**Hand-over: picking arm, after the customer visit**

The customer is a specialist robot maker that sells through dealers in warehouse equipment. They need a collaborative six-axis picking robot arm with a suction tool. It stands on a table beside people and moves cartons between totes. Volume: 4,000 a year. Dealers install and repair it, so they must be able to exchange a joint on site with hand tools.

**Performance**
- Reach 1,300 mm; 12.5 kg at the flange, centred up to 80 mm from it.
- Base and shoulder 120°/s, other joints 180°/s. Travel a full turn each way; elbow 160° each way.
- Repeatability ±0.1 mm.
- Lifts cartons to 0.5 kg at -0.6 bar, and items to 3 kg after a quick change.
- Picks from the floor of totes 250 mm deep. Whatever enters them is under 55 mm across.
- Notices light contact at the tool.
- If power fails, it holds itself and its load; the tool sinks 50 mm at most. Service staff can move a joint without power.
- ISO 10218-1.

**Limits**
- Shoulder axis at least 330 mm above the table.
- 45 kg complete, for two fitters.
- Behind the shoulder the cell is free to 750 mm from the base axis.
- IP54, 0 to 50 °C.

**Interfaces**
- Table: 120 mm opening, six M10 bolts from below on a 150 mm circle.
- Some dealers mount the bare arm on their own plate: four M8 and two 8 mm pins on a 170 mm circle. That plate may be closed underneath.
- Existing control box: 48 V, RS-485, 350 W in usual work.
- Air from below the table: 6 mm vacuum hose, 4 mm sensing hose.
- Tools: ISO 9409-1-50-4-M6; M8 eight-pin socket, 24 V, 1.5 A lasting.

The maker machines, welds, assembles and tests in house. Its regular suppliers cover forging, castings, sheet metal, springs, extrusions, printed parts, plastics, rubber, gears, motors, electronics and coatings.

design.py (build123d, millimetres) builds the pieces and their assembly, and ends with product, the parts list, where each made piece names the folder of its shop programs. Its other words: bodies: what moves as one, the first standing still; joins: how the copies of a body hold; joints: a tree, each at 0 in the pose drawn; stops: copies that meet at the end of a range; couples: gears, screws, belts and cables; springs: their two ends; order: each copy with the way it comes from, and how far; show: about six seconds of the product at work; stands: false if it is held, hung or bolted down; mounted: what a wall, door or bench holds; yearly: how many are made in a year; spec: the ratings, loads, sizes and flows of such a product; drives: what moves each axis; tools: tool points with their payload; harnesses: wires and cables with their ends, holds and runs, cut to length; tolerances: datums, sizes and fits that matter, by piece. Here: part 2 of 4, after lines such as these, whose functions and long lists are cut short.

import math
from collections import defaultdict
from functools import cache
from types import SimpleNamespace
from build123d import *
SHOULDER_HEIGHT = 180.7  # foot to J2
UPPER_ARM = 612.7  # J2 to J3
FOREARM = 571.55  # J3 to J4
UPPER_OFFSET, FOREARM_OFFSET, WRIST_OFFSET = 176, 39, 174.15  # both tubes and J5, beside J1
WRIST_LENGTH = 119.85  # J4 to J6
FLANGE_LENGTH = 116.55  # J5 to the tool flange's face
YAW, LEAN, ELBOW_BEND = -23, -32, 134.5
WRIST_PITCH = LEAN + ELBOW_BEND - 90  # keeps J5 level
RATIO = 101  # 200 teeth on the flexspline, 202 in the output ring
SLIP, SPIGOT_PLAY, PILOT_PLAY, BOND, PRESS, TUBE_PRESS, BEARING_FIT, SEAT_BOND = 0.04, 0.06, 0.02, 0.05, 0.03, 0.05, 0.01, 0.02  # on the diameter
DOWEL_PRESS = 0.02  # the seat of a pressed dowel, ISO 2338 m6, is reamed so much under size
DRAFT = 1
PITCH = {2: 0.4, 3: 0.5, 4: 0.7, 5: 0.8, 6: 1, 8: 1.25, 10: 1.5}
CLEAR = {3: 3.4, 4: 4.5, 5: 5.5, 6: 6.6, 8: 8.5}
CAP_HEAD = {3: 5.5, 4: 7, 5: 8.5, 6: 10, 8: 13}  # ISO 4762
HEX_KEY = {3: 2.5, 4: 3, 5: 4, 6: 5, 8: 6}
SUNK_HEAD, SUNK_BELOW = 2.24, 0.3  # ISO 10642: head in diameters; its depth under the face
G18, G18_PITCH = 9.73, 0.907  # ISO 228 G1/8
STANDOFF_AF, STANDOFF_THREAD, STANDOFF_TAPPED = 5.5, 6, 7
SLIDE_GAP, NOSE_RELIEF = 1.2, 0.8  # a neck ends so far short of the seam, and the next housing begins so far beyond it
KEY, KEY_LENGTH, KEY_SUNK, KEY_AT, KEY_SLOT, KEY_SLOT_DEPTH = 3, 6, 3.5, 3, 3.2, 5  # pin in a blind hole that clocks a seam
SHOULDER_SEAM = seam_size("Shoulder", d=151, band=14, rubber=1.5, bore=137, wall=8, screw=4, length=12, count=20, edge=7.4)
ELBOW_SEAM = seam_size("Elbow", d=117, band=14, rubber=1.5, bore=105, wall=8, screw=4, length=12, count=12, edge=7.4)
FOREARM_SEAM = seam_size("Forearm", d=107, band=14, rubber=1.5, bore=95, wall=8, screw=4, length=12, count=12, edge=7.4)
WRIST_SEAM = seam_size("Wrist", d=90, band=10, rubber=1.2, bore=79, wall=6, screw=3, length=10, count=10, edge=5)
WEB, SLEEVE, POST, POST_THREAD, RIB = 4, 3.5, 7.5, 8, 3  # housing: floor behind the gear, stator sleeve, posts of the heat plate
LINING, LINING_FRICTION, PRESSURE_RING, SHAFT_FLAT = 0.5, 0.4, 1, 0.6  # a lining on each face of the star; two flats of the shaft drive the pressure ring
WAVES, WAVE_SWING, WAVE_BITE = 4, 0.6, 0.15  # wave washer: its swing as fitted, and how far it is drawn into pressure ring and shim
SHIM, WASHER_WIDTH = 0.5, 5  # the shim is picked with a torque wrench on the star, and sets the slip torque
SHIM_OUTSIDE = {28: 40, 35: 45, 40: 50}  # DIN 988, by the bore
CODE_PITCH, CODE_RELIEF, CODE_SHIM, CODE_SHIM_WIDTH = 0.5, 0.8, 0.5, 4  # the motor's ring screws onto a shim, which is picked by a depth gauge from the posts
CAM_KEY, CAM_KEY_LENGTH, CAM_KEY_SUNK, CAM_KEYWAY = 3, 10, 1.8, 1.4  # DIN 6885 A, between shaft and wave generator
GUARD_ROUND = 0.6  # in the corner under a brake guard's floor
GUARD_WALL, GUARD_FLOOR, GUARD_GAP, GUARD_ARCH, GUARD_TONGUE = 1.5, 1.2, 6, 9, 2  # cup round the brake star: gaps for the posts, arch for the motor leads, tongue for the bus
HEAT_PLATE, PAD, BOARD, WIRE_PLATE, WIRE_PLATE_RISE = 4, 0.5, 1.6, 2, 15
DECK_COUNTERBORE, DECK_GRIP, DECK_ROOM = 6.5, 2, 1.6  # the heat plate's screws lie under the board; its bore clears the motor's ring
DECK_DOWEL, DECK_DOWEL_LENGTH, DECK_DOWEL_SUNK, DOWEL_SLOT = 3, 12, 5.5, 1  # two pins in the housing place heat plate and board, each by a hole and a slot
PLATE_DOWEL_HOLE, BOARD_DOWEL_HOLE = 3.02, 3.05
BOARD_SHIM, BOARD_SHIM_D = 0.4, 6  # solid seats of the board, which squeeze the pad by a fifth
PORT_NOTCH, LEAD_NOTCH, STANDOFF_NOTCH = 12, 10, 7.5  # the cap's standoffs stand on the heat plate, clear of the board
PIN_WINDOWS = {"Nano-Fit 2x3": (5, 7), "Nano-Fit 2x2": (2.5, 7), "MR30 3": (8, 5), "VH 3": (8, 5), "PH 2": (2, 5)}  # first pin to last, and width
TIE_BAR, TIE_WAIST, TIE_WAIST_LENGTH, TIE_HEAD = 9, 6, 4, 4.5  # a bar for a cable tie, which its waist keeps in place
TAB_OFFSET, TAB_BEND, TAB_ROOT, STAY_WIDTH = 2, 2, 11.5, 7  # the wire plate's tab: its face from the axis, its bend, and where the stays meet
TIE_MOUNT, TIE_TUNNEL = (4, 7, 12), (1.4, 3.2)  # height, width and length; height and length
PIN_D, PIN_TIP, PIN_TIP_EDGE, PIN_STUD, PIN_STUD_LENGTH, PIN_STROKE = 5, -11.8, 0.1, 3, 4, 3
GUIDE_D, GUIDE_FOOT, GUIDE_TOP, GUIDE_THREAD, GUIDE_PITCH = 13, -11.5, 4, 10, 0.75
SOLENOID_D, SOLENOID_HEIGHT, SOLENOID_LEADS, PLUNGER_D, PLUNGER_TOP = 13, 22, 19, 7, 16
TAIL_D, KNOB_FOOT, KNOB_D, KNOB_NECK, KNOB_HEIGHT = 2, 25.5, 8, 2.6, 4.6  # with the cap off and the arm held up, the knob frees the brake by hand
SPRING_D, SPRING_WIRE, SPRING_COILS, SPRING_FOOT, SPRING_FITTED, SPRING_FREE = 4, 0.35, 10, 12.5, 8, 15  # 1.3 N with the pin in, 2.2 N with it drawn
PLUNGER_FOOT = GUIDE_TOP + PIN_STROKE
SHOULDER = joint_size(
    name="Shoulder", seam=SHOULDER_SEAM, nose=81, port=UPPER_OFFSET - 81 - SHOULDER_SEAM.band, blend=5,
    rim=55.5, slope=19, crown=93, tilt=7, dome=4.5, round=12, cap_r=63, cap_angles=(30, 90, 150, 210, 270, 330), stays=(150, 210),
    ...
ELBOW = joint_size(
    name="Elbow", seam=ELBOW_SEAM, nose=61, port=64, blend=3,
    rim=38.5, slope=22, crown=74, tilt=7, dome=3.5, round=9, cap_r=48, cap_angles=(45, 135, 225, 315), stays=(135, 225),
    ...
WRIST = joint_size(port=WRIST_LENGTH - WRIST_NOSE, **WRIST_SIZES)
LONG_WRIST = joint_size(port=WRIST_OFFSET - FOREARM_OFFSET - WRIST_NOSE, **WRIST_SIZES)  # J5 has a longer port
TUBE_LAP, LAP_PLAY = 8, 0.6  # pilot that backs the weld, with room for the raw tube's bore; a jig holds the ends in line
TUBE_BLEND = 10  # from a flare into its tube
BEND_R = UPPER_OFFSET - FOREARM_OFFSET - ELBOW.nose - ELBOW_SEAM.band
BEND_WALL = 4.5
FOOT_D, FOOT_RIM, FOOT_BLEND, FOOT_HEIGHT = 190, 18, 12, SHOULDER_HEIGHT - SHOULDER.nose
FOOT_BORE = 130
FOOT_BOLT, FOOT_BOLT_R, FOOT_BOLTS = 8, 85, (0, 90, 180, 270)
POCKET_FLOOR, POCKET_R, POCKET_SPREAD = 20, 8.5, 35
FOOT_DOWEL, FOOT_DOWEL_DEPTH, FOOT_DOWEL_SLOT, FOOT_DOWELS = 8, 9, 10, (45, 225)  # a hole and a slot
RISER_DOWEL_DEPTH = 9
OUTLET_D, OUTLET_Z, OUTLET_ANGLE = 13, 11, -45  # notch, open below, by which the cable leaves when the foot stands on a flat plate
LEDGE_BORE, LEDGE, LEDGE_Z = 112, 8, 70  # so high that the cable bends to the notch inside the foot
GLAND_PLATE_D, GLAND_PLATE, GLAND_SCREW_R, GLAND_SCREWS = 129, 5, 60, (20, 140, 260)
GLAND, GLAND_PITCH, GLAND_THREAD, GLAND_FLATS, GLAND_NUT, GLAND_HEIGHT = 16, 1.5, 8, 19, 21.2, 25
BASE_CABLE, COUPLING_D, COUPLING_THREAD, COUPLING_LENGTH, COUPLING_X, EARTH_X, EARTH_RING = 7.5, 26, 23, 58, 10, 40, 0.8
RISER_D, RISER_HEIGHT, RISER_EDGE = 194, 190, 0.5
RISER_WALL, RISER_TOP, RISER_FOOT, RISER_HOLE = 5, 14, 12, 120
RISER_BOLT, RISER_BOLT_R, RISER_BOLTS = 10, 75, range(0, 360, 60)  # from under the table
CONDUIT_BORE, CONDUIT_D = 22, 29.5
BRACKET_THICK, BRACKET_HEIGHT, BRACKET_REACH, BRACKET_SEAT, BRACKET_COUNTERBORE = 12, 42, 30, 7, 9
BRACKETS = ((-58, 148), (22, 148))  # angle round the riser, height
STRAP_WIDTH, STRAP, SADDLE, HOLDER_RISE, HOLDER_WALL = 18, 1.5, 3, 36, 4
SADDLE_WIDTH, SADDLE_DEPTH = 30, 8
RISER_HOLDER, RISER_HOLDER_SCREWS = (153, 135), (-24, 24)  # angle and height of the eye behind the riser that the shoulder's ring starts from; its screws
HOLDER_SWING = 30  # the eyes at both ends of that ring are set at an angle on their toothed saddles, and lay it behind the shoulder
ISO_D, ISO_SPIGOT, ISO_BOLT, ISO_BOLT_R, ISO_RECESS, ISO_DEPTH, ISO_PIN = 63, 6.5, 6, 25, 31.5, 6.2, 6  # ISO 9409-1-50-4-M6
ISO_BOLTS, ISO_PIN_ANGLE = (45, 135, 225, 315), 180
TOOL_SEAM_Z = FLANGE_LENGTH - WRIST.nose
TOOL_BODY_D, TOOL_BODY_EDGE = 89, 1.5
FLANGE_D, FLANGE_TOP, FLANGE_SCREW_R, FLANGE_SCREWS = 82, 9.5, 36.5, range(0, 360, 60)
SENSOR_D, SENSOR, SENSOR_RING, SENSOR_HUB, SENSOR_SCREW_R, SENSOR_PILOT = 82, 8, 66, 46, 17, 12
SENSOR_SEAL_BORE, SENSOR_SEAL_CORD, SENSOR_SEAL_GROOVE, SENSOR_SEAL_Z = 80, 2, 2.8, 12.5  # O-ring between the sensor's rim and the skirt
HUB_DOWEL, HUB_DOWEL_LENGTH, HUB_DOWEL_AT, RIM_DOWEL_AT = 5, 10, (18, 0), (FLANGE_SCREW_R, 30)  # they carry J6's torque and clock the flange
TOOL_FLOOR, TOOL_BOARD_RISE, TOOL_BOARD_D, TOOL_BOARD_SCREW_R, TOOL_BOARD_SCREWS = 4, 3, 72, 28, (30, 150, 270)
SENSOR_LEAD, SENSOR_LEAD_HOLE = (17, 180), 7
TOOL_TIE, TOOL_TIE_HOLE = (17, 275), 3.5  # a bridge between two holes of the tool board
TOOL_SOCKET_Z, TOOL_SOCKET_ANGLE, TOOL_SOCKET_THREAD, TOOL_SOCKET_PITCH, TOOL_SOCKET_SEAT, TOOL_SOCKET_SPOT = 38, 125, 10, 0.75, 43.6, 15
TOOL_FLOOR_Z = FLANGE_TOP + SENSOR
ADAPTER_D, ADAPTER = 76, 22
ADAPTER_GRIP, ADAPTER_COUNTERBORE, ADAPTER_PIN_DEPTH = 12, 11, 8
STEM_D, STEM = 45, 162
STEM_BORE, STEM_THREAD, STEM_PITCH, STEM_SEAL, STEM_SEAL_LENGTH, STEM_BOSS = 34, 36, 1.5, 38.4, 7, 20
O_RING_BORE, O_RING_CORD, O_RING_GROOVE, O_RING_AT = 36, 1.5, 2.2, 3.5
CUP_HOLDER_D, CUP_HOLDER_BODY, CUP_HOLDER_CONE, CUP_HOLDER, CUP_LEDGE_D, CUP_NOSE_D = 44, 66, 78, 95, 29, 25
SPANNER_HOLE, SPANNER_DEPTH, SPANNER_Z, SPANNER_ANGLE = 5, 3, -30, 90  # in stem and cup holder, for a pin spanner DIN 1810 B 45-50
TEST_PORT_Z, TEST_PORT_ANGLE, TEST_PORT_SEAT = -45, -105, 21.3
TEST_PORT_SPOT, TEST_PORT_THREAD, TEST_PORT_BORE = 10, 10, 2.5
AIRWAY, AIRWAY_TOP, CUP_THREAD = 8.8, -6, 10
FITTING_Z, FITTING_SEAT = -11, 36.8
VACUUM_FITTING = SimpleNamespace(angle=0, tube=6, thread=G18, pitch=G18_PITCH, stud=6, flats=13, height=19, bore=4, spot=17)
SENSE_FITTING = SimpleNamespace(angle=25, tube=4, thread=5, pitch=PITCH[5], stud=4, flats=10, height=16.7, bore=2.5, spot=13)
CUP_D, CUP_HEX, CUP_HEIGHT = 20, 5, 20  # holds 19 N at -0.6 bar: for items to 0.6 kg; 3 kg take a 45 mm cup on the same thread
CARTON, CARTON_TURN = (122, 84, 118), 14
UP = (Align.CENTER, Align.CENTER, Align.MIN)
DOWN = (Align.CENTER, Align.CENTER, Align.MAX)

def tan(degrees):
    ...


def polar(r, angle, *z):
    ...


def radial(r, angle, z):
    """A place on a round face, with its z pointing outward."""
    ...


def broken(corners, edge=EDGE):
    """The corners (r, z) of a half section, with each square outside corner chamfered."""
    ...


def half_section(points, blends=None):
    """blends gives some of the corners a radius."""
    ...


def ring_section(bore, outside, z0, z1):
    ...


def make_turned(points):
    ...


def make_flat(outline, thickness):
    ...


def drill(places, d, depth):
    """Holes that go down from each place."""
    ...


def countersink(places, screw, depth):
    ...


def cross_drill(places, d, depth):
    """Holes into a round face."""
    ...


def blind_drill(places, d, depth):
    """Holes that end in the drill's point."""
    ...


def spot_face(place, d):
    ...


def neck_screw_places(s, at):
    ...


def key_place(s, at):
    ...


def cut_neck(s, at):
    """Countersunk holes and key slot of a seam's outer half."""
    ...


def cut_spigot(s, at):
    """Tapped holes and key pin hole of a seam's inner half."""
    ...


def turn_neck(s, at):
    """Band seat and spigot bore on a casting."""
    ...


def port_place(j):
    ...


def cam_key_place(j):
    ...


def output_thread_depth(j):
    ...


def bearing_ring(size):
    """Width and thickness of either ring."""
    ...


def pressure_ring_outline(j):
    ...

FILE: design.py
def make_pressure_ring(j):
    return make_flat(pressure_ring_outline(j), PRESSURE_RING)


def make_wave_washer(j):
    edges = [Edge.make_spline([polar(r, a, WAVE_SWING / 2 + (WAVE_SWING / 2 + WAVE_BITE) * math.cos(math.radians(WAVES * a))) for a in range(0, 360, 9)], periodic=True)
             for r in (j.star_bore / 2 + 0.2, j.star_bore / 2 + WASHER_WIDTH)]
    with BuildPart() as washer:
        extrude(Face.make_surface_from_curves(*edges), amount=j.wave, dir=(0, 0, 1))
    return washer.part


def make_shim(j):
    return make_turned(ring_section(j.star_bore + 0.1, SHIM_OUTSIDE[j.star_bore], 0, SHIM))


def make_circlip(j):
    r = j.groove / 2
    with BuildPart() as clip:
        with BuildSketch():
            with Locations((0, 0.7)):
                Circle(r + 3)
            with Locations((0, -r - 1.5)):
                RectangleRounded(12, 6, 1.5)
            Circle(r, mode=Mode.SUBTRACT)
            Rectangle(4, 2 * r, align=(Align.CENTER, Align.MAX), mode=Mode.SUBTRACT)
            with Locations((-4, -r - 2.2), (4, -r - 2.2)):
                Circle(1, mode=Mode.SUBTRACT)
        extrude(amount=j.clip)
    return clip.part


def brake_guide_section():
    return broken([(PIN_D / 2, GUIDE_FOOT), (GUIDE_D / 2, GUIDE_FOOT), (GUIDE_D / 2, -HEAT_PLATE), (GUIDE_THREAD / 2, -HEAT_PLATE), (GUIDE_THREAD / 2, GUIDE_TOP), (PIN_D / 2, GUIDE_TOP)], 0.3)


def make_brake_guide():
    return make_turned(brake_guide_section())


def brake_pin_section(stock=0):
    """The tip is barely broken, so that an arm of the star can't lift it."""
    r, stud = (PIN_D - SLIP) / 2 + stock, PIN_STUD / 2
    shank = broken([(0, PIN_TIP), (r, PIN_TIP), (r, PLUNGER_FOOT), (stud, PLUNGER_FOOT), (stud, PLUNGER_FOOT + PIN_STUD_LENGTH), (0, PLUNGER_FOOT + PIN_STUD_LENGTH)], 0.3)
    return [(0, PIN_TIP), (r - PIN_TIP_EDGE - stock, PIN_TIP), (r, PIN_TIP + PIN_TIP_EDGE + stock), *shank[3:]]


def make_brake_pin():
    return make_turned(brake_pin_section())


def make_solenoid():
    room, nest, tail, top = PLUNGER_D / 2 + 0.1, SPRING_D / 2 + 0.2, TAIL_D / 2 + 0.2, SPRING_FOOT + SPRING_FITTED
    return make_turned([(GUIDE_THREAD / 2, 0), (SOLENOID_D / 2, 0), (SOLENOID_D / 2, SOLENOID_HEIGHT - 0.5), (SOLENOID_D / 2 - 0.5, SOLENOID_HEIGHT), (tail, SOLENOID_HEIGHT),
                        (tail, top), (nest, top), (nest, PLUNGER_TOP), (room, PLUNGER_TOP), (room, GUIDE_TOP + 1), (GUIDE_THREAD / 2, GUIDE_TOP + 1)])


def make_plunger():
    nest, tail, end = SPRING_D / 2 + 0.2, TAIL_D / 2, KNOB_FOOT + KNOB_HEIGHT
    return make_turned(broken([(PIN_STUD / 2, PLUNGER_FOOT), (PLUNGER_D / 2, PLUNGER_FOOT), (PLUNGER_D / 2, PLUNGER_TOP), (nest, PLUNGER_TOP), (nest, SPRING_FOOT), (tail, SPRING_FOOT), (tail, end), (0, end),
                               (0, PLUNGER_FOOT + PIN_STUD_LENGTH + 0.6), (PIN_STUD / 2, PLUNGER_FOOT + PIN_STUD_LENGTH + 0.6)], 0.15))


def make_release_knob():
    """Knurled nut DIN 466; its knurl is left off"""
    return make_turned(broken([(TAIL_D / 2, 0), (TAIL_D, 0), (TAIL_D, KNOB_NECK), (KNOB_D / 2, KNOB_NECK), (KNOB_D / 2, KNOB_HEIGHT), (TAIL_D / 2, KNOB_HEIGHT)], 0.15))


def make_brake_spring():
    return make_turned(ring_section(SPRING_D - 2 * SPRING_WIRE, SPRING_D, 0, SPRING_FITTED))


def tie_bar(length):
    """It runs along x, from so far before the tie at the origin."""
    with BuildSketch() as bar:
        with Locations((TIE_HEAD, 0)):
            Rectangle(length + TIE_HEAD, TIE_BAR, align=(Align.MAX, Align.CENTER))
        with Locations((0, -TIE_WAIST), (0, TIE_WAIST)):
            Rectangle(TIE_WAIST_LENGTH, TIE_WAIST, mode=Mode.SUBTRACT)
        fillet(bar.vertices().sort_by(Axis.X)[2:], 0.5)
    return bar.sketch


def guard_top(j):
    return j.z_post - 0.4


def guard_room(j):
    """Where the star runs, and the hole for the shaft. The wall leans more inside, where the mould shuts in its gaps."""
    floor, top = j.z_guard + GUARD_FLOOR, guard_top(j)
    corners = [(0, j.z_guard), (j.gap_d / 2, j.z_guard), (j.gap_d / 2, floor), (j.guard_r, floor), (j.guard_r + (top - floor) * tan(3 * DRAFT), top), (0, top)]
    return half_section(corners, {(j.guard_r, floor): 0.5})


def guard_sleeve(j):
    """The room under the floor, for the motor leads."""
    corner = (j.guard_r, j.z_guard)
    return half_section([(0, j.z_sleeve), (j.guard_r + 0.1, j.z_sleeve), corner, (0, j.z_guard)], {corner: GUARD_ROUND})


def guard_gaps(j):
    """Angle and width of each gap in the wall; a post or the brake's guide closes it."""
    guide = [(j.brake[1], GUIDE_D + 1)] if j.brake[0] + GUIDE_D / 2 > j.guard_r else []
    return [(a, GUARD_GAP) for a in j.posts + j.dowels] + guide


def port_tie_place(j):
    """On the outer face of the guard's tongue, which leans with the wall."""
    return Pos(j.guard_r, 0, j.z_guard) * Rot(0, DRAFT, 0) * Pos(0.4 + GUARD_TONGUE, 0, j.z_port_tie - j.z_guard)


def make_brake_guard(j):
    """Its floor covers the motor leads, its wall keeps all wires from the star, and the bus is tied to its tongue."""
    height, foot_r = guard_top(j) - j.z_sleeve, j.guard_r + GUARD_WALL - 0.1
    tongue = port_tie_place(j) * Rot(0, -90, 0) * tie_bar(j.z_port_tie - j.z_star)
    with BuildPart() as guard:
        with Locations((0, 0, j.z_sleeve)):
            Cone(foot_r, foot_r + height * tan(DRAFT), height, rotation=(0, 0, j.posts[0]), align=UP)
        revolve(guard_sleeve(j), Axis.Z, mode=Mode.SUBTRACT)
        revolve(guard_room(j), Axis.Z, mode=Mode.SUBTRACT)
        with BuildSketch(Plane.XY.offset(j.z_sleeve)):
            for a, width in guard_gaps(j):
                with Locations(Rot(0, 0, a) * Pos(math.sqrt(j.guard_r ** 2 - width ** 2 / 4) - 0.7, 0)):
                    Rectangle(POST, width, align=(Align.MIN, Align.CENTER))
        extrude(amount=height, taper=DRAFT, mode=Mode.SUBTRACT)
        with BuildSketch(Plane(Rot(0, 0, j.leads) * Pos(j.guard_r, 0, j.z_sleeve))):
            Rectangle(POST, GUARD_ARCH)
        extrude(amount=j.z_guard - j.z_sleeve, taper=3 * DRAFT, mode=Mode.SUBTRACT)
        extrude(tongue, GUARD_TONGUE)
    return guard.part


# ================================================================ heat plate, board and wire plate
def notch(r, angle, width, length=50):
    """A slot with a round end at r, open to the rim; or to the bore, if its length is negative."""
    with Locations(Rot(0, 0, angle) * Pos(r + length / 2, 0)):
        SlotCenterToCenter(abs(length), width, mode=Mode.SUBTRACT)


def deck_outline(j, bore, windows):
    """Disc with ways for the motor leads and the bus, and windows for the pins of the board's sockets."""
    with BuildSketch() as deck:
        Circle(j.deck_r)
        Circle(bore / 2, mode=Mode.SUBTRACT)
        notch(j.motor_d / 2 + 7, j.leads, LEAD_NOTCH)
        notch(j.guard_r + 3, 0, PORT_NOTCH)
        for name, (r, a) in j.plugs.items() if windows else ():
            with Locations(Rot(0, 0, a) * Pos(r, 0)):
                SlotCenterToCenter(*PIN_WINDOWS[j.sockets[name]], rotation=90, mode=Mode.SUBTRACT)
    return deck.sketch


def dowel_slot_angle(j):
    """The slot points at the hole."""
    return sum(j.dowels) / 2 + 90


def dowel_holes(j, d):
    with BuildSketch() as holes:
        with Locations(polar(j.post_r, j.dowels[0])):
            Circle(d / 2)
        with Locations(polar(j.post_r, j.dowels[1])):
            SlotCenterToCenter(DOWEL_SLOT, d, rotation=dowel_slot_angle(j))
    return holes.sketch


def heat_plate_outline(j):
    return deck_outline(j, j.motor_code_d + DECK_ROOM, True)


def make_heat_plate(j):
    with BuildPart() as plate:
        extrude(heat_plate_outline(j), HEAT_PLATE)
        with Locations(*[polar(j.post_r, a, HEAT_PLATE) for a in j.posts]):
            CounterBoreHole(CLEAR[3] / 2, DECK_COUNTERBORE / 2, HEAT_PLATE - DECK_GRIP)
        extrude(dowel_holes(j, PLATE_DOWEL_HOLE), HEAT_PLATE, mode=Mode.SUBTRACT)
        drill([polar(j.cap_r, a, HEAT_PLATE) for a in j.cap_angles], 3, HEAT_PLATE)
        drill([polar(r, a, HEAT_PLATE) for r, a in j.board_screws], 3, HEAT_PLATE)
        drill([polar(*j.brake, HEAT_PLATE)], GUIDE_THREAD + 0.2, HEAT_PLATE)
    return plate.part


def thermal_pad_outline(j):
    with BuildSketch() as outline:
        add(heat_plate_outline(j))
        notch(0, j.brake[1], SOLENOID_D + 2)
        for a in j.cap_angles:
            notch(j.cap_r, a, STANDOFF_NOTCH)
        for a in j.dowels:
            notch(j.post_r, a, DECK_DOWEL + 1)
        for r, a in j.board_screws:
            notch(r, a, BOARD_SHIM_D + 0.2, r if r > j.motor_code_d / 2 + BOARD_SHIM_D else -r)
    return outline.sketch


def make_thermal_pad(j):
    return make_flat(thermal_pad_outline(j), PAD)


def board_outline(j):
    holes = dowel_holes(j, BOARD_DOWEL_HOLE)
    with BuildSketch() as outline:
        add(deck_outline(j, j.tube_d + 3, False))
        notch(*j.brake, SOLENOID_D + 2)
        for a in j.cap_angles:
            notch(j.cap_r, a, STANDOFF_NOTCH)
        add(holes, mode=Mode.SUBTRACT)
    return outline.sketch


def make_drive_board(j):
    with BuildPart() as board:
        extrude(board_outline(j), BOARD)
        drill([polar(r, a, BOARD) for r, a in j.board_screws], 3.2, BOARD)
    return board.part


TAB_FOLD = -TAB_OFFSET - WIRE_PLATE - TAB_BEND  # where the wire plate's bend begins


def tab_rise(j):
    """From the end of the bend to the tie."""
    return j.z_axle_tie - j.z_wire - WIRE_PLATE - TAB_BEND


def axle_tie_place(j):
    return Rot(0, 0, j.tab) * Pos(-TAB_OFFSET, 0, j.z_axle_tie)


def wire_plate_outline(j):
    """The two stays, as far as the bend."""
    feet = [Vector(polar(j.cap_r, a - j.tab)) for a in j.stays]
    with BuildSketch() as outline:
        with Locations((TAB_FOLD, 0)):
            Rectangle(TAB_ROOT + TAB_FOLD + 2, TIE_BAR, align=(Align.MAX, Align.CENTER))
        for foot in feet:
            SlotCenterPoint((foot + (-TAB_ROOT, 0)) / 2, foot, STAY_WIDTH)
        with Locations(*feet):
            Circle(CLEAR[3] / 2, mode=Mode.SUBTRACT)
    return outline.sketch


def make_wire_plate(j):
    """Its tab holds the bus on the axis, close under the cap."""
    tab = Pos(-TAB_OFFSET, 0, j.z_axle_tie - j.z_wire) * Rot(0, -90, 0) * tie_bar(tab_rise(j))
    with BuildPart() as plate:
        extrude(wire_plate_outline(j), WIRE_PLATE)
        with BuildSketch(Plane.YZ.offset(TAB_FOLD)):
            Rectangle(TIE_BAR, WIRE_PLATE, align=(Align.CENTER, Align.MIN))
        revolve(axis=Axis((TAB_FOLD, 0, WIRE_PLATE + TAB_BEND), (0, -1, 0)), revolution_arc=90)
        extrude(tab, WIRE_PLATE)
    return plate.part


# ================================================================ tubes and elbow bend
def make_tie_mount():
    """The wires lie along z on its face at x = 0."""
    with BuildPart() as mount:
        Box(*TIE_MOUNT, align=(Align.MAX, Align.CENTER, Align.CENTER))
        fillet(mount.faces().sort_by(Axis.X)[-1].edges(), 0.5)
        with Locations((-TIE_MOUNT[0] / 2, 0, 0)):
            Box(TIE_TUNNEL[0], TIE_MOUNT[1], TIE_TUNNEL[1], mode=Mode.SUBTRACT)
    return mount.part


def tube_end_bore(e):
    return min(math.floor(e.tube_d / 2 - e.tube_wall - 2.6), e.seam.bore / 2 - e.seam.wall)


def tube_end_section(e):
    s, r = e.seam, e.tube_d / 2
    lap, spigot, inside, rim = r - e.tube_wall - LAP_PLAY / 2, (s.bore - SPIGOT_PLAY) / 2, s.bore / 2 - s.wall, (s.d - s.rubber) / 2
    bore = tube_end_bore(e)
    hollow = [(bore, e.flare - 2), (inside, e.land - 4)] if inside > bore else []
    return broken([*hollow, (inside, s.z_tip), (spigot, s.z_tip), (spigot, -SLIDE_GAP), (s.neck_d / 2, -SLIDE_GAP), (s.neck_d / 2, 0), (rim, 0), (rim, e.land),
                   (r, e.flare), (r, e.length), (lap, e.length), (lap, e.length + TUBE_LAP), (bore, e.length + TUBE_LAP)], 0.3)


def tube_end_blends(e):
    return {((e.seam.d - e.seam.rubber) / 2, e.land): e.blend, (e.tube_d / 2, e.flare): TUBE_BLEND}


def make_tube_end(e):
    with BuildPart() as end:
        revolve(half_section(tube_end_section(e), tube_end_blends(e)), Axis.Z)
        cut_spigot(e.seam, Location())
    return end.part


def make_tube(d, wall, length):
    with BuildPart() as tube:
        with BuildSketch():
            Circle(d / 2)
            Circle(d / 2 - wall, mode=Mode.SUBTRACT)
        extrude(amount=length)
    return tube.part


BEND_SEAMS = ((ELBOW_SEAM, Pos(0, 0, BEND_R + ELBOW_SEAM.band)), (FOREARM_SEAM, Pos(BEND_R + FOREARM_SEAM.band, 0, 0) * Rot(0, 90, 0)))


def bend_body(inside=False, beyond=0):
    """A quarter turn that narrows from the elbow to the forearm, with a straight end for each neck; or the room in it."""
    skin = [(s.d - s.rubber) / 2 for s, _ in BEND_SEAMS]
    ends = [s.bore / 2 - 1.2 for s, _ in BEND_SEAMS] if inside else skin
    with BuildPart() as body:
        for a in range(0, 91, 15):
            r = {0: ends[0], 90: ends[1]}.get(a, skin[0] + (skin[1] - skin[0]) * a / 90 - BEND_WALL * inside)
            with BuildSketch(Plane(Pos(BEND_R, 0, BEND_R) * Rot(0, -a, 0) * Pos(-BEND_R, 0, 0))):
                Circle(r)
        loft()
        for face, (s, _) in zip(body.faces().filter_by(GeomType.PLANE).sort_by(Axis.X), BEND_SEAMS):
            extrude(face, s.neck + beyond)
    return body.part


def make_elbow_bend():
    with BuildPart() as bend:
        add(bend_body())
        add(bend_body(True, 1), mode=Mode.SUBTRACT)
        for s, at in BEND_SEAMS:
            turn_neck(s, at)
            cut_neck(s, at)
    return bend.part


# ================================================================ foot and riser
def foot_section():
    s, top = SHOULDER_SEAM, FOOT_HEIGHT
    return broken([(FOOT_BORE / 2, 0), (FOOT_D / 2, 0), (FOOT_D / 2, FOOT_RIM), (s.d / 2 + 0.5, top - s.band), (s.neck_d / 2, top - s.band), (s.neck_d / 2, top - SLIDE_GAP),
                   (s.bore / 2, top - SLIDE_GAP), (s.bore / 2, top - s.band), (FOOT_BORE / 2, top - s.band),
                   (FOOT_BORE / 2, LEDGE_Z), (LEDGE_BORE / 2, LEDGE_Z), (LEDGE_BORE / 2, LEDGE_Z - LEDGE), (FOOT_BORE / 2, LEDGE_Z - LEDGE)])


FOOT_BLENDS = {(FOOT_D / 2, FOOT_RIM): FOOT_BLEND}
OUTLET_PLACE = radial(FOOT_D / 2, OUTLET_ANGLE, OUTLET_Z)


def make_foot():
    apex = FOOT_BOLT_R - POCKET_R / math.sin(math.radians(POCKET_SPREAD))
    with BuildPart() as foot:
        revolve(Rot(0, 0, 135) * half_section(foot_section(), FOOT_BLENDS), Axis.Z)
        for a in FOOT_BOLTS:
            with BuildSketch(Plane(Rot(0, 0, a) * Pos(apex, 0, POCKET_FLOOR))) as pocket:
                Polygon((0, 0), polar(50, -POCKET_SPREAD), polar(50, POCKET_SPREAD), align=None)
                fillet(pocket.vertices().sort_by(Axis.X)[0], POCKET_R)
            extrude(amount=FOOT_HEIGHT, mode=Mode.SUBTRACT)
        drill([polar(FOOT_BOLT_R, a, POCKET_FLOOR) for a in FOOT_BOLTS], CLEAR[FOOT_BOLT], POCKET_FLOOR)
        drill([polar(FOOT_BOLT_R, FOOT_DOWELS[0], FOOT_DOWEL_DEPTH)], FOOT_DOWEL + SLIP, FOOT_DOWEL_DEPTH)
        with BuildSketch(Plane(Rot(0, 0, FOOT_DOWELS[1]) * Pos(FOOT_BOLT_R, 0, 0))):
            SlotOverall(FOOT_DOWEL_SLOT, FOOT_DOWEL + SPIGOT_PLAY)
        extrude(amount=FOOT_DOWEL_DEPTH, mode=Mode.SUBTRACT)
        drill([polar(GLAND_SCREW_R, a, LEDGE_Z) for a in GLAND_SCREWS], 3, LEDGE)
        cross_drill([OUTLET_PLACE], OUTLET_D, (FOOT_D - FOOT_BORE) / 2 + 2)
        with Locations(Rot(0, 0, OUTLET_ANGLE)):
            Box(FOOT_D, OUTLET_D, OUTLET_Z, align=(Align.MIN, Align.CENTER, Align.MIN), mode=Mode.SUBTRACT)
        cut_neck(SHOULDER_SEAM, Pos(0, 0, FOOT_HEIGHT))
    return foot.part


def gland_plate_outline():
    with BuildSketch() as outline:
        Circle(GLAND_PLATE_D / 2)
    return outline.sketch


def make_gland_plate():
    with BuildPart() as plate:
        extrude(gland_plate_outline(), GLAND_PLATE)
        drill([(0, 0, GLAND_PLATE)], GLAND, GLAND_PLATE)
        drill([(EARTH_X, 0, GLAND_PLATE)], 4, GLAND_PLATE)
        countersink([polar(GLAND_SCREW_R, a, GLAND_PLATE) for a in GLAND_SCREWS], 3, GLAND_PLATE)
    return plate.part


def make_cable_gland():
    neck, nut = GLAND / 2 - 0.4, GLAND_NUT / 2
    with BuildPart() as gland:
        with BuildSketch():
            RegularPolygon(GLAND_FLATS / 2, 6, major_radius=False)
        extrude(amount=3.5)
        Cylinder(GLAND / 2, GLAND_THREAD, align=DOWN)
        revolve(half_section([(0, 0), (neck, 0), (neck, 5.5), (nut, 5.5), (nut, GLAND_HEIGHT), (0, GLAND_HEIGHT)], {(nut, GLAND_HEIGHT): 4}), Axis.Z)
        Hole(BASE_CABLE / 2)
    return gland.part


def make_base_coupling():
    """The cable goes in at z = 0."""
    r, barrel, shell = COUPLING_D / 2, COUPLING_THREAD / 2, COUPLING_LENGTH - 14
    with BuildPart() as coupling:
        revolve(half_section(broken([(0, 0), (r - 4, 0), (r, 8), (r, shell), (barrel, shell), (barrel, COUPLING_LENGTH), (barrel - 2, COUPLING_LENGTH), (barrel - 2, shell), (0, shell)])), Axis.Z)
        with Locations((0, 0, shell), *[polar(barrel / 2, a, shell) for a in range(0, 360, 45)]):
            Cylinder(0.75, 9, align=UP)
    return coupling.part


def make_panel_socket(thread, back, flats, barrel, length):
    """Round connector: thread behind the seat, hexagon and barrel in front, with its contact holes."""
    with BuildPart() as socket:
        with BuildSketch():
            RegularPolygon(flats / 2, 6, major_radius=False)
        extrude(amount=length / 4)
        Cylinder(thread / 2, back, align=DOWN)
        Cylinder(barrel / 2, length, align=UP)
        revolve(half_section(ring_section(0.6 * barrel, 0.82 * barrel, length / 3, length)), Axis.Z, mode=Mode.SUBTRACT)
        drill([polar(0.19 * barrel, a, length) for a in range(0, 360, 45)], 0.08 * barrel, length / 2)
    return socket.part


RISER_HOLES = [*BRACKETS, *((RISER_HOLDER[0], RISER_HOLDER[1] + z) for z in RISER_HOLDER_SCREWS)]  # angle, height


def make_riser_tube():
    with BuildPart() as tube:
        revolve(half_section(ring_section(RISER_D - 2 * RISER_WALL, RISER_D, RISER_FOOT, RISER_HEIGHT - RISER_TOP)), Axis.Z)
        cross_drill([radial(RISER_D / 2, a, z) for a, z in RISER_HOLES], 5, RISER_WALL + 1)
    return tube.part


def riser_plate_outline():
    with BuildSketch() as outline:
        Circle(RISER_D / 2)
        Circle(RISER_HOLE / 2, mode=Mode.SUBTRACT)
    return outline.sketch


def make_riser_top():
    with BuildPart() as plate:
        extrude(riser_plate_outline(), RISER_TOP)
        chamfer(plate.faces().sort_by(Axis.Z)[-1].edges(), RISER_EDGE)
        drill([polar(FOOT_BOLT_R, a, RISER_TOP) for a in FOOT_BOLTS], FOOT_BOLT, RISER_TOP)
        blind_drill([Pos(*polar(FOOT_BOLT_R, a, RISER_TOP)) for a in FOOT_DOWELS], FOOT_DOWEL - DOWEL_PRESS, RISER_DOWEL_DEPTH)
    return plate.part


def make_riser_foot():
    with BuildPart() as plate:
        extrude(riser_plate_outline(), RISER_FOOT)
        drill([polar(RISER_BOLT_R, a, RISER_FOOT) for a in RISER_BOLTS], RISER_BOLT, RISER_FOOT)
    return plate.part


def bracket_outline():
    with BuildSketch() as outline:
        Rectangle(BRACKET_REACH + BRACKET_HEIGHT / 2, BRACKET_HEIGHT, align=(Align.MIN, Align.CENTER))
        fillet(outline.vertices().group_by(Axis.X)[-1], 14)
        with Locations((BRACKET_REACH, 0)):
            Circle(CONDUIT_D / 2, mode=Mode.SUBTRACT)
    return outline.sketch


def make_conduit_bracket():
    """An eye on the riser; its screw goes in through the eye's outer wall."""
    with BuildPart() as bracket:
        extrude(bracket_outline(), BRACKET_THICK)
        with Locations(radial(BRACKET_REACH + BRACKET_HEIGHT / 2, 0, BRACKET_THICK / 2)):
            CounterBoreHole(CLEAR[5] / 2, BRACKET_COUNTERBORE / 2, BRACKET_REACH + BRACKET_HEIGHT / 2 - BRACKET_SEAT)
    return bracket.part


def strap_outline(tube_d, thickness):
    """Taut round the tube and over the holder's saddle."""
    r, crest = tube_d / 2 + thickness, 0.3 * tube_d + thickness
    centre = r + SADDLE - crest
    angle = math.degrees(math.acos((r - crest) / centre))
    (x0, y0), (x1, y1) = polar(r, angle), polar(crest, angle)
    with BuildSketch() as outline:
        with BuildLine():
            ThreePointArc((x0, y0), (-r, 0), (x0, -y0))
            Line((x0, -y0), (centre + x1, -y1))
            ThreePointArc((centre + x1, -y1), (centre + crest, 0), (centre + x1, y1))
            Line((centre + x1, y1), (x0, y0))
        make_face()
    return outline.sketch


def make_strap(tube_d):
    with BuildPart() as strap:
        extrude(strap_outline(tube_d, STRAP), STRAP_WIDTH / 2, both=True)
        extrude(strap_outline(tube_d, 0), STRAP_WIDTH / 2, both=True, mode=Mode.SUBTRACT)
    return strap.part


def holder_body(tube_d, length, swing):
    """Saddle, post and eye."""
    r = tube_d / 2
    with BuildPart() as body:
        with Locations((r, 0, 0)):
            Box(2 * SADDLE_DEPTH, SADDLE_WIDTH, length)
            Box(HOLDER_RISE, 20, STRAP_WIDTH - 2, rotation=(swing, 0, 0), align=(Align.MIN, Align.CENTER, Align.CENTER))
        Cylinder(r, 2 * length, mode=Mode.SUBTRACT)
        with Locations(Pos(r + HOLDER_RISE, 0, 0) * Rot(swing, 0, 0)):
            Cylinder(CONDUIT_D / 2 + HOLDER_WALL, STRAP_WIDTH)
            Box(CONDUIT_D / 2 + HOLDER_WALL + 5, 8, STRAP_WIDTH - 6, align=(Align.MIN, Align.CENTER, Align.CENTER))  # latch
            Cylinder(CONDUIT_D / 2, STRAP_WIDTH, mode=Mode.SUBTRACT)
    return body.part


def make_conduit_holder(tube_d, swing=0):
    """Its saddle has a slot for the strap."""
    with BuildPart() as holder:
        add(holder_body(tube_d, STRAP_WIDTH + 6, swing))
        add(make_strap(tube_d), mode=Mode.SUBTRACT)
    return holder.part

def make_riser_holder():
    """Its saddle is screwed on."""
    with BuildPart() as holder:
        add(holder_body(RISER_D, 2 * RISER_HOLDER_SCREWS[1] + 12, HOLDER_SWING))
        drill([radial(RISER_D / 2 + SADDLE_DEPTH, 0, z) for z in RISER_HOLDER_SCREWS], CLEAR[5], 2 * SADDLE_DEPTH)
    return holder.part


# ================================================================ tool flange
def tool_body_section():
    s, r, skirt, floor = WRIST_SEAM, TOOL_BODY_D / 2, FLANGE_D / 2 + 0.5, TOOL_FLOOR_Z + TOOL_FLOOR
    return broken([(SENSOR_PILOT / 2, TOOL_FLOOR_Z), (skirt, TOOL_FLOOR_Z), (skirt, ISO_SPIGOT), (r - TOOL_BODY_EDGE, ISO_SPIGOT), (r, ISO_SPIGOT + TOOL_BODY_EDGE), (r, TOOL_SEAM_Z - s.band),
                   (s.neck_d / 2, TOOL_SEAM_Z - s.band), (s.neck_d / 2, TOOL_SEAM_Z - SLIDE_GAP), (s.bore / 2, TOOL_SEAM_Z - SLIDE_GAP), (s.bore / 2, floor), (SENSOR_PILOT / 2, floor)])


TOOL_SOCKET_PLACE = radial(TOOL_SOCKET_SEAT, TOOL_SOCKET_ANGLE, TOOL_SOCKET_Z)


def make_tool_body():
    floor = TOOL_FLOOR_Z + TOOL_FLOOR
    with BuildPart() as body:
        revolve(half_section(tool_body_section()), Axis.Z)
        countersink([polar(SENSOR_SCREW_R, a, floor) for a in ISO_BOLTS], 4, TOOL_FLOOR)
        drill([polar(TOOL_BOARD_SCREW_R, a, floor) for a in TOOL_BOARD_SCREWS], 3, TOOL_FLOOR)
        drill([polar(*SENSOR_LEAD, floor)], SENSOR_LEAD_HOLE, TOOL_FLOOR)
        drill([polar(*HUB_DOWEL_AT, floor)], HUB_DOWEL - DOWEL_PRESS, TOOL_FLOOR)
        spot_face(TOOL_SOCKET_PLACE, TOOL_SOCKET_SPOT)
        drill([TOOL_SOCKET_PLACE], TOOL_SOCKET_THREAD, 5)
        cut_neck(WRIST_SEAM, Pos(0, 0, TOOL_SEAM_Z))
    return body.part


def make_force_sensor():
    """Hub and rim, joined by four gauged spokes. Its range counts from the tared payload; at the wrists' peak torque the spokes bear about 150 MPa."""
    with BuildPart() as sensor:
        revolve(half_section(broken(ring_section(SENSOR_RING, SENSOR_D, FLANGE_TOP, TOOL_FLOOR_Z - 1))), Axis.Z)
        revolve(half_section(ring_section(SENSOR_SEAL_BORE, SENSOR_D + 1, SENSOR_SEAL_Z - SENSOR_SEAL_GROOVE / 2, SENSOR_SEAL_Z + SENSOR_SEAL_GROOVE / 2)), Axis.Z, mode=Mode.SUBTRACT)
        revolve(half_section(broken([(0, FLANGE_TOP + 1.5), (SENSOR_HUB / 2, FLANGE_TOP + 1.5), (SENSOR_HUB / 2, TOOL_FLOOR_Z), ((SENSOR_PILOT - SLIP) / 2, TOOL_FLOOR_Z),
                                     ((SENSOR_PILOT - SLIP) / 2, TOOL_FLOOR_Z + 2), (0, TOOL_FLOOR_Z + 2)])), Axis.Z)
        with Locations((0, 0, FLANGE_TOP + SENSOR / 2)):
            with PolarLocations((SENSOR_HUB + SENSOR_RING) / 4, 4):
                Box((SENSOR_RING - SENSOR_HUB) / 2 + 2, 10, 4.5)
        drill([polar(SENSOR_SCREW_R, a, TOOL_FLOOR_Z) for a in ISO_BOLTS], 4, SENSOR)
        drill([polar(FLANGE_SCREW_R, a, TOOL_FLOOR_Z) for a in FLANGE_SCREWS], 3, SENSOR)
        drill([polar(*HUB_DOWEL_AT, TOOL_FLOOR_Z)], HUB_DOWEL + SLIP, SENSOR)
        drill([polar(*RIM_DOWEL_AT, TOOL_FLOOR_Z)], KEY + SLIP, SENSOR)
    return sensor.part


def tool_flange_section():
    pilot = (SENSOR_RING - SLIP) / 2
    return broken([(0, ISO_DEPTH), (ISO_RECESS / 2, ISO_DEPTH), (ISO_RECESS / 2, 0), (ISO_D / 2, 0), (ISO_D / 2, ISO_SPIGOT), (FLANGE_D / 2, ISO_SPIGOT), (FLANGE_D / 2, FLANGE_TOP),
                   (pilot, FLANGE_TOP), (pilot, FLANGE_TOP + 1), (0, FLANGE_TOP + 1)])


def make_tool_flange():
    top = FLANGE_TOP + 1
    with BuildPart() as flange:
        revolve(half_section(tool_flange_section()), Axis.Z)
        drill([polar(ISO_BOLT_R, a, top) for a in ISO_BOLTS], ISO_BOLT, top)
        drill([polar(ISO_BOLT_R, ISO_PIN_ANGLE, ISO_DEPTH)], ISO_PIN, ISO_DEPTH)
        drill([polar(*RIM_DOWEL_AT, FLANGE_TOP)], KEY - DOWEL_PRESS, FLANGE_TOP - ISO_SPIGOT)
        countersink([Pos(*polar(FLANGE_SCREW_R, a, ISO_SPIGOT)) * Rot(180, 0, 0) for a in FLANGE_SCREWS], 3, FLANGE_TOP - ISO_SPIGOT)
    return flange.part


def tool_board_outline():
    with BuildSketch() as outline:
        Circle(TOOL_BOARD_D / 2)
        with Locations(polar(*SENSOR_LEAD)):
            Circle(SENSOR_LEAD_HOLE / 2, mode=Mode.SUBTRACT)
        with Locations(*[Rot(0, 0, TOOL_TIE[1]) * Pos(TOOL_TIE[0], side * (TIE_WAIST + TOOL_TIE_HOLE) / 2) for side in (-1, 1)]):
            Circle(TOOL_TIE_HOLE / 2, mode=Mode.SUBTRACT)
    return outline.sketch


def make_tool_board():
    with BuildPart() as board:
        extrude(tool_board_outline(), BOARD)
        drill([polar(TOOL_BOARD_SCREW_R, a, BOARD) for a in TOOL_BOARD_SCREWS], 3.2, BOARD)
    return board.part


# ================================================================ suction tool
def stem_boss(z, way):
    """Seal land and thread that go into the stem, from a shoulder at z."""
    land = STEM_SEAL / 2 - 0.05
    return [(land, z), (land, z + way * STEM_SEAL_LENGTH), (STEM_THREAD / 2, z + way * STEM_SEAL_LENGTH), (STEM_THREAD / 2, z + way * STEM_BOSS)]


def seal_groove(z, way):
    middle = z + way * O_RING_AT
    return O_RING_BORE, middle - O_RING_GROOVE / 2, middle + O_RING_GROOVE / 2


def cut_seal_groove(z, way):
    root, z0, z1 = seal_groove(z, way)
    revolve(half_section(ring_section(root, STEM_SEAL + 1, z0, z1)), Axis.Z, mode=Mode.SUBTRACT)


def adapter_section():
    pilot = (ISO_RECESS - SLIP) / 2
    return broken([(0, 5), (pilot, 5), (pilot, 0), (ADAPTER_D / 2, 0), (ADAPTER_D / 2, -ADAPTER), *stem_boss(-ADAPTER, -1), (0, -ADAPTER - STEM_BOSS)], 0.5)


def fitting_place(f):
    return radial(FITTING_SEAT, f.angle, FITTING_Z)


def make_tool_adapter():
    with BuildPart() as adapter:
        revolve(Rot(0, 0, 160) * half_section(adapter_section()), Axis.Z)
        cut_seal_groove(-ADAPTER, -1)
        drill([polar(ISO_BOLT_R, a, 0) for a in ISO_BOLTS], CLEAR[ISO_BOLT], ADAPTER)
        drill([polar(ISO_BOLT_R, a, -ADAPTER_GRIP) for a in ISO_BOLTS], ADAPTER_COUNTERBORE, ADAPTER - ADAPTER_GRIP)
        drill([polar(ISO_BOLT_R, ISO_PIN_ANGLE, 0)], ISO_PIN - DOWEL_PRESS, ADAPTER_PIN_DEPTH)
        drill([(0, 0, AIRWAY_TOP)], AIRWAY, ADAPTER + STEM_BOSS)
        for f in (VACUUM_FITTING, SENSE_FITTING):
            spot_face(fitting_place(f), f.spot)
            drill([fitting_place(f)], f.thread, f.stud + 2)
            drill([fitting_place(f)], f.bore, FITTING_SEAT)
    return adapter.part


def stem_section():
    seal, thread, core, deep = STEM_SEAL / 2, STEM_THREAD / 2, STEM_BORE / 2, STEM_BOSS + 3
    mouth = [(seal, 0), (seal, STEM_SEAL_LENGTH + 3), (thread, STEM_SEAL_LENGTH + 3), (thread, deep), (core, deep)]
    return broken([(STEM_D / 2, -STEM), (STEM_D / 2, 0), *[(r, -z) for r, z in mouth], *[(r, z - STEM) for r, z in reversed(mouth)]], 0.5)


def spanner_place(d):
    return radial(d / 2, SPANNER_ANGLE, SPANNER_Z)


def make_stem():
    with BuildPart() as stem:
        revolve(half_section(stem_section()), Axis.Z)
        blind_drill([spanner_place(STEM_D)], SPANNER_HOLE, SPANNER_DEPTH)
    return stem.part


def cup_holder_section():
    return broken([(0, -CUP_HOLDER), (CUP_NOSE_D / 2, -CUP_HOLDER), (CUP_NOSE_D / 2, -CUP_HOLDER_CONE), (CUP_LEDGE_D / 2, -CUP_HOLDER_CONE), (CUP_HOLDER_D / 2, -CUP_HOLDER_BODY),
                   (CUP_HOLDER_D / 2, 0), *stem_boss(0, 1), (0, STEM_BOSS)], 0.5)


TEST_PORT_PLACE = radial(TEST_PORT_SEAT, TEST_PORT_ANGLE, TEST_PORT_Z)


def make_cup_holder():
    with BuildPart() as holder:
        revolve(half_section(cup_holder_section()), Axis.Z)
        cut_seal_groove(0, 1)
        Hole(AIRWAY / 2)
        drill([(0, 0, CUP_THREAD - CUP_HOLDER)], G18, CUP_THREAD)
        spot_face(TEST_PORT_PLACE, TEST_PORT_SPOT)
        drill([TEST_PORT_PLACE], 5, TEST_PORT_THREAD)
        drill([TEST_PORT_PLACE], TEST_PORT_BORE, TEST_PORT_SEAT)
        blind_drill([spanner_place(CUP_HOLDER_D)], SPANNER_HOLE, SPANNER_DEPTH)
    return holder.part


def make_o_ring(bore, cord):
    with BuildPart() as ring:
        Torus((bore + cord) / 2, cord / 2)
    return ring.part


def make_push_in_fitting(f):
    with BuildPart() as fitting:
        with BuildSketch():
            RegularPolygon(f.flats / 2, 6, major_radius=False)
        extrude(amount=f.height / 4)
        Cylinder(f.flats / 2 - 0.1, f.height - 2.5, align=UP)
        Cylinder(f.tube / 2 + 2, f.height, align=UP)  # release collar
        Cylinder(f.thread / 2, f.stud, align=DOWN)
        drill([(0, 0, f.height)], f.tube, f.height - 2.5)
        Hole(f.bore / 2)
    return fitting.part


def make_cup_nipple():
    with BuildPart() as nipple:
        with BuildSketch():
            RegularPolygon(7, 6, major_radius=False)
        extrude(amount=-CUP_HEX)
        Cylinder(G18 / 2, 7.5, align=UP)
        Cylinder(3.5, CUP_HEX + 5, align=DOWN)
        Hole(1.75)
    return nipple.part


def make_suction_cup():
    outside = [(5, 0), (5, 5), (CUP_D / 2 - 0.8, 9.2), (CUP_D / 2 - 0.8, 10.2), (7.4, 14.4), (CUP_D / 2, CUP_HEIGHT)]
    return make_turned([(r, -CUP_HEX - z) for r, z in outside] + [(r - 1.5, -CUP_HEX - z) for r, z in reversed(outside)])


def make_carton():
    with BuildPart() as carton:
        Box(*CARTON, align=DOWN)
        chamfer(carton.edges(), 1)
    return carton.part


# ================================================================ standard parts
@cache
def make_screw(standard, d, length):
    r, tip = d / 2, 0.1 * d
    head = {"ISO4762": [(r, 0), (CAP_HEAD[d] / 2, 0), (CAP_HEAD[d] / 2, d - tip), (CAP_HEAD[d] / 2 - tip, d)],
            "ISO10642": [(r, r - SUNK_HEAD * r), (SUNK_HEAD * r, 0)],
            "ISO7380": [(r, 0), (0.95 * d, 0), (0.95 * d, 0.1 * d), (0.75 * d, 0.37 * d), (0.45 * d, 0.55 * d)]}[standard]
    top = head[-1][1]
    with BuildPart() as screw:
        revolve(half_section([(0, -length), (r - tip, -length), (r, tip - length), *head, (0, top)]), Axis.Z)
        with BuildSketch(Plane.XY.offset(top)):
            RegularPolygon(HEX_KEY[d] / 2 if standard == "ISO4762" else 0.4 * HEX_KEY[d], 6, major_radius=False)
        extrude(amount=-0.42 * d, mode=Mode.SUBTRACT)
    return screw.part


def make_dowel(d, length):
    return make_turned(broken([(0, 0), (d / 2, 0), (d / 2, length), (0, length)], 0.1 * d))


def make_set_screw(d, length):
    with BuildPart() as screw:
        revolve(half_section([(0, -length), (0.38 * d, -length), (d / 2, 0.12 * d - length), (d / 2, 0), (0, 0)]), Axis.Z)
        with BuildSketch():
            RegularPolygon(d / 4, 6, major_radius=False)
        extrude(amount=-d / 2, mode=Mode.SUBTRACT)
    return screw.part


def make_board_shim():
    return make_turned(ring_section(3.2, BOARD_SHIM_D, 0, BOARD_SHIM))


def make_standoff(length):
    with BuildPart() as standoff:
        with BuildSketch():
            RegularPolygon(STANDOFF_AF / 2, 6, major_radius=False, rotation=30)
        extrude(amount=length)
        Cylinder(1.5, STANDOFF_THREAD, align=DOWN)
        drill([(0, 0, length)], 3, STANDOFF_TAPPED)
    return standoff.part


def make_spacer():
    return make_turned(ring_section(3.2, 6, 0, TOOL_BOARD_RISE))


# ================================================================ frames of the links
FOOT = Pos(0, 0, RISER_HEIGHT)
J1 = FOOT * Pos(0, 0, SHOULDER_HEIGHT) * Rot(0, 0, 90 + YAW)
J2 = J1 * Pos(UPPER_OFFSET, 0, 0) * Rot(0, 90, 0) * Rot(0, 0, 180 + LEAN)
J3 = J2 * Pos(UPPER_ARM, 0, 0) * Rot(0, 0, 180)
BEND = J3 * Pos(0, 0, FOREARM_OFFSET - UPPER_OFFSET) * Rot(0, 0, 180 + ELBOW_BEND)
J4 = BEND * Pos(FOREARM, 0, 0) * Rot(0, 180, 0)
J5 = J4 * Pos(0, 0, FOREARM_OFFSET - WRIST_OFFSET) * Rot(0, 0, 180 + WRIST_PITCH) * Rot(0, -90, 0)
J6 = J5 * Pos(0, 0, -WRIST_LENGTH) * Rot(0, 0, -90) * Rot(0, -90, 0)
TOOL = J6 * Pos(0, 0, -FLANGE_LENGTH) * Rot(0, 0, 180 - YAW)
CUP_SEAT = TOOL * Pos(0, 0, -ADAPTER - STEM - CUP_HOLDER)
FLIP = Rot(180, 0, 0)


def axis_of(name, size, at, seam, housing, output):
    """A module's frame, its output's seam, and the links that carry its housing and its output."""
    return SimpleNamespace(**locals())


LINKS = ["base", "shoulder", "upper arm", "forearm", "wrist 1", "wrist 2", "tool"]
AXES = [
    axis_of("J1 base", SHOULDER, J1, FOOT * Pos(0, 0, FOOT_HEIGHT), "shoulder", "base"),
    axis_of("J2 shoulder", SHOULDER, J2, J1 * port_place(SHOULDER), "upper arm", "shoulder"),
    axis_of("J3 elbow", ELBOW, J3, BEND * BEND_SEAMS[0][1], "upper arm", "forearm"),
    axis_of("J4 wrist 1", WRIST, J4, J5 * port_place(LONG_WRIST), "forearm", "wrist 1"),
    axis_of("J5 wrist 2", LONG_WRIST, J5, J6 * port_place(WRIST), "wrist 1", "wrist 2"),
    axis_of("J6 wrist 3", WRIST, J6, TOOL * Pos(0, 0, TOOL_SEAM_Z), "wrist 2", "tool"),
]

# ================================================================ pieces, copies, joins and order of assembly
PIECES, PLACES, BODIES = {}, defaultdict(list), {link: [] for link in LINKS}
JOINS, JOINTS, COUPLES, DRIVES, STOPS, SPRINGS = [], [], [], [], [], []
ANCHORS = {}  # for cable ties: the copy, and a place on its face, with x off the face and z along the wires
GREY, BLUE, BRIGHT = "#9a9893 paint", "#0a6fc4 plastic", "anodised aluminium"
STAINLESS = {"material": "stainless steel", "finish": "stainless steel"}


def point(at, *local):
    return [round(v, 4) for v in (at * Pos(*(local or (0, 0, 0)))).position]


def way(at, *local):
    return [round(v, 7) for v in (at * Pos(*(local or (0, 0, 1)))).position - at.position]


def made(material, finish, **more):
    return {"material": material, "finish": finish, **more}


def bought(name, material, finish, grams, **more):
    return {"bought": name, "material": material, "finish": finish, "grams": grams, **more}


def thread(male, d, pitch, start, end):
    return {"male": male, "d": d, "pitch": pitch, "from": list(start), "to": list(end)}


def place(name, at, body, entry):
    """Adds a copy of a piece to a body, and gives the copy's name."""
    PIECES[name] = entry if "bought" in entry else {"folder": name.split(",")[0].lower().replace(" ", "_"), **entry}
    PLACES[name].append(at)
    BODIES.setdefault(body, []).append(f"{name}-{len(PLACES[name])}")
    return BODIES[body][-1]


def screws(name, standard, d, length, places, body, **more):
    return [place(name, at, body, {"bought": f"{standard} M{d}x{length}", **more}) for at in places]


def put(copies, at, travel):
    """A step of assembly, along the z of a place: from above, or from below if travel is negative."""
    return {"put": [copies] if isinstance(copies, str) else copies, "from": way(at, 0, 0, math.copysign(1, travel)), "travel": abs(travel)}


def group(name, first, *steps):
    return {"group": name, "steps": [{"put": [first]}, *steps]}


def sunk(at):
    return at * Pos(0, 0, -SUNK_BELOW)


def key_pin(s, at, body, spigot):
    seat = key_place(s, at)
    pin = place("Key pin", seat * Pos(0, 0, -KEY_SUNK), body, {"bought": f"ISO2338 {KEY}x{KEY_LENGTH}"})
    JOINS.append([pin, spigot, "press"])
    return put(pin, seat, 12)


def close_seam(s, at, body, neck):
    """Screws all round, crosswise; then the band is stretched over them."""
    seats = neck_screw_places(s, at)
    seats = [seats[k // 2 + k % 2 * s.count // 2] for k in range(s.count)]
    heads = screws(f"Seam screw M{s.screw}, thread lock", "ISO10642", s.screw, s.length, map(sunk, seats), body)
    band = place(f"{s.name} band", at, body, made("rubber NBR", "black rubber"))
    JOINS.append([band, neck, "press"])
    return [*(put(head, seat, s.length + 3) for head, seat in zip(heads, seats)), {"put": [band], "in_place": "opened"}]


def tie_mount(at, r, z, body, wall, travel):
    """A saddle that is bonded into a bore with epoxy."""
    height, width, length = TIE_MOUNT
    seat = at * Pos(height - math.sqrt(r ** 2 - width ** 2 / 4), 0, z)
    mount = place("Tie mount", seat, body, bought(f"cable tie saddle {length} x {width}, for bonding", "PA6", "white plastic", 0.4))
    JOINS.append([mount, wall, "glue"])
    ANCHORS[wall] = mount, seat
    return put(mount, seat, travel)


def gear_unit(m):
    """End plate, rear bearing, shaft with rotor, and the reducer. The cable tube's bearing is pressed into the bare shaft, which stands on the anvil."""
    j, at, n, rotor_body = m.size, m.at, m.size.name, f"{m.name} rotor"
    reducer = f"strain wave reducer, hat type, size {j.frame}, {RATIO} to 1, high torque series, {j.gear_nm[0]} N m mean, {j.gear_nm[1]} peak, {j.gear_nm[2]} in an emergency stop, with crossed roller output bearing, cam bore {j.cam_bore} H6 with keyway"
    tapped = [thread(False, j.screw, PITCH[j.screw], polar(j.out_screw_r, a, j.z_out), polar(j.out_screw_r, a, j.z_out + output_thread_depth(j))) for a in j.gear_angles]
    plate = place(f"{n} end plate", at, m.housing, made("aluminium 7075-T6", "aluminium"))
    m.shaft = place(f"{n} input shaft", at, rotor_body, made("alloy steel 42CrMo4", "steel", threads=[thread(True, j.code_bore, CODE_PITCH, (0, 0, j.z_motor_code + CODE_RELIEF), (0, 0, j.z_shaft_end))]))
    m.rotor = place(f"{n} motor rotor", at, rotor_body, bought(motor_name(j), "steel ring with neodymium magnets", "nickel", j.grams["rotor"]))
    inner, outer = bearing(m, "rear", j.z_rear, rotor_body, m.housing)
    steady = bearing(m, "steady", j.z_steady, m.output, rotor_body)  # centres the cable tube under the output's encoder ring; the tube can grow through it when warm
    key = place("Cam key", at * cam_key_place(j), rotor_body, bought(f"parallel key DIN6885 A {CAM_KEY} x {CAM_KEY} x {CAM_KEY_LENGTH}, steel C45", "steel C45", "steel", 0.66))
    gear = [place(f"{n} flexspline", at, m.housing, bought(reducer, "alloy steel", "steel", j.grams["flex"])),
            place(f"{n} wave generator", at, rotor_body, bought(reducer, "bearing steel", "bright steel", j.grams["cam"])),
            place(f"{n} reducer outer ring", at, m.housing, bought(reducer, "bearing steel", "grey steel", j.grams["outer"])),
            place(f"{n} crossed rollers", at, m.housing, bought(reducer, "bearing steel", "bright steel", j.grams["rollers"])),  # they go round at half the joint's speed
            place(f"{n} reducer lip seal", at, m.housing, bought(reducer, "rubber NBR", "black rubber", j.grams["seal"])),
            place(f"{n} reducer toothed ring", m.out, m.output, bought(reducer, "bearing steel", "bright steel", j.grams["inner"], threads=tapped))]
    JOINS.extend([[m.rotor, m.shaft, "glue"], [outer, plate, "glue"], [inner, m.shaft, "press"], [gear[1], m.shaft, "press"]])  # retaining compound, as a warm aluminium seat loses a press fit
    JOINS.append([steady[1], m.shaft, "press"])
    JOINTS.append({"name": rotor_body, "type": "hinge", "on": m.housing, "moves": rotor_body, "at": point(at, 0, 0, j.z_rear), "axis": way(at)})
    COUPLES.append({"follows": rotor_body, "drive": m.name, "ratio": RATIO if m.moved == m.output else -RATIO, "between": [gear[1], gear[-1 if m.moved == m.output else 0]], "unit": True})
    return [group(f"{m.name} shaft", m.shaft, put(steady, at, 15), put(m.rotor, at, -110)),
            group(f"{m.name} gear", plate, put([inner, outer], at, -20), put(f"@{m.name} shaft", at, 80), put(key, at * cam_key_place(j), 8), put(gear, at, -70))]


def motor_name(j):
    return f"frameless brushless torque motor {j.motor_d} x {j.stack}, 48 V, {j.motor_nm} N m, {j.motor_rpm} rpm"


def bearing(m, end, z, inner_body, outer_body):
    size, at, grams = getattr(m.size, end), m.at * Pos(0, 0, z), m.size.grams[end]
    name = f"thin section ball bearing {size[0]}-2RS, {size[1]} x {size[2]} x {bearing_ring(size)[0]}"
    return [place(f"Bearing {size[0]} inner ring", at, inner_body, bought(name, "bearing steel", "ground steel", round(0.4 * grams, 1))),
            place(f"Bearing {size[0]} outer ring", at, outer_body, bought(name, "bearing steel", "ground steel", round(0.6 * grams, 1)))]


def brake_deck(m):
    """Heat plate with the pin brake, drawn powered: the pin is held clear of the star. Pin, knob and solenoid are screwed on with thread lock."""
    j, pin_body = m.size, f"{m.name} brake pin"
    m.brake_at = at = m.at * Pos(*polar(*j.brake, j.z_deck))
    unit = f"brake solenoid, tubular pull type {SOLENOID_D} x {SOLENOID_HEIGHT} with tail rod, 12 V, 2 W holding, 0.8 A for 0.1 s to pull in, stroke {PIN_STROKE}"
    m.deck = place(f"{j.name} heat plate", m.at * Pos(0, 0, j.z_post), m.housing, made("aluminium 6061-T6", "aluminium"))
    guide = place("Brake guide", at, m.housing, made("stainless steel 303", "steel"))
    stud = lambda male: [thread(male, PIN_STUD, PITCH[PIN_STUD], (0, 0, PLUNGER_FOOT + 1), (0, 0, PLUNGER_FOOT + PIN_STUD_LENGTH))]
    pin = place("Brake pin", at, pin_body, made("case-hardening steel 16MnCr5", "ground steel", threads=stud(True)))
    plunger = place("Brake solenoid plunger", at, pin_body, bought(unit, "steel", "nickel", 2.5, threads=[*stud(False), thread(True, TAIL_D, PITCH[TAIL_D], (0, 0, KNOB_FOOT - 1), (0, 0, KNOB_FOOT + KNOB_HEIGHT))]))
    knob = place("Brake release knob", at * Pos(0, 0, KNOB_FOOT), pin_body, {"bought": f"DIN466 M{TAIL_D}"})
    spring = place("Brake spring", at * Pos(0, 0, SPRING_FOOT), m.housing, made("spring steel", "steel"))
    m.solenoid = place("Brake solenoid", at, m.housing, bought(unit, "steel", "zinc steel", 16, threads=[thread(False, GUIDE_THREAD, GUIDE_PITCH, (0, 0, 0), (0, 0, GUIDE_TOP + 1))]))
    JOINTS.append({"name": pin_body, "type": "slide", "on": m.housing, "moves": pin_body, "at": point(at), "axis": way(at, 0, 0, -1), "range": [0, PIN_STROKE]})
    STOPS.extend([{"joint": pin_body, "at": 0, "between": [plunger, m.solenoid]}, {"joint": pin_body, "at": PIN_STROKE, "between": [plunger, guide]}])
    SPRINGS.append({"copy": spring, "from": [pin_body, point(at, 0, 0, SPRING_FOOT)], "to": [m.housing, point(at, 0, 0, SPRING_FOOT + SPRING_FITTED)]})
    return [group(f"{m.name} solenoid", plunger, put(pin, at, -10), put(spring, at, 12), put(m.solenoid, at, 35), put(knob, at, 10)),
            group(f"{m.name} deck", m.deck, put(guide, at, -15), put(f"@{m.name} solenoid", at, 25))]
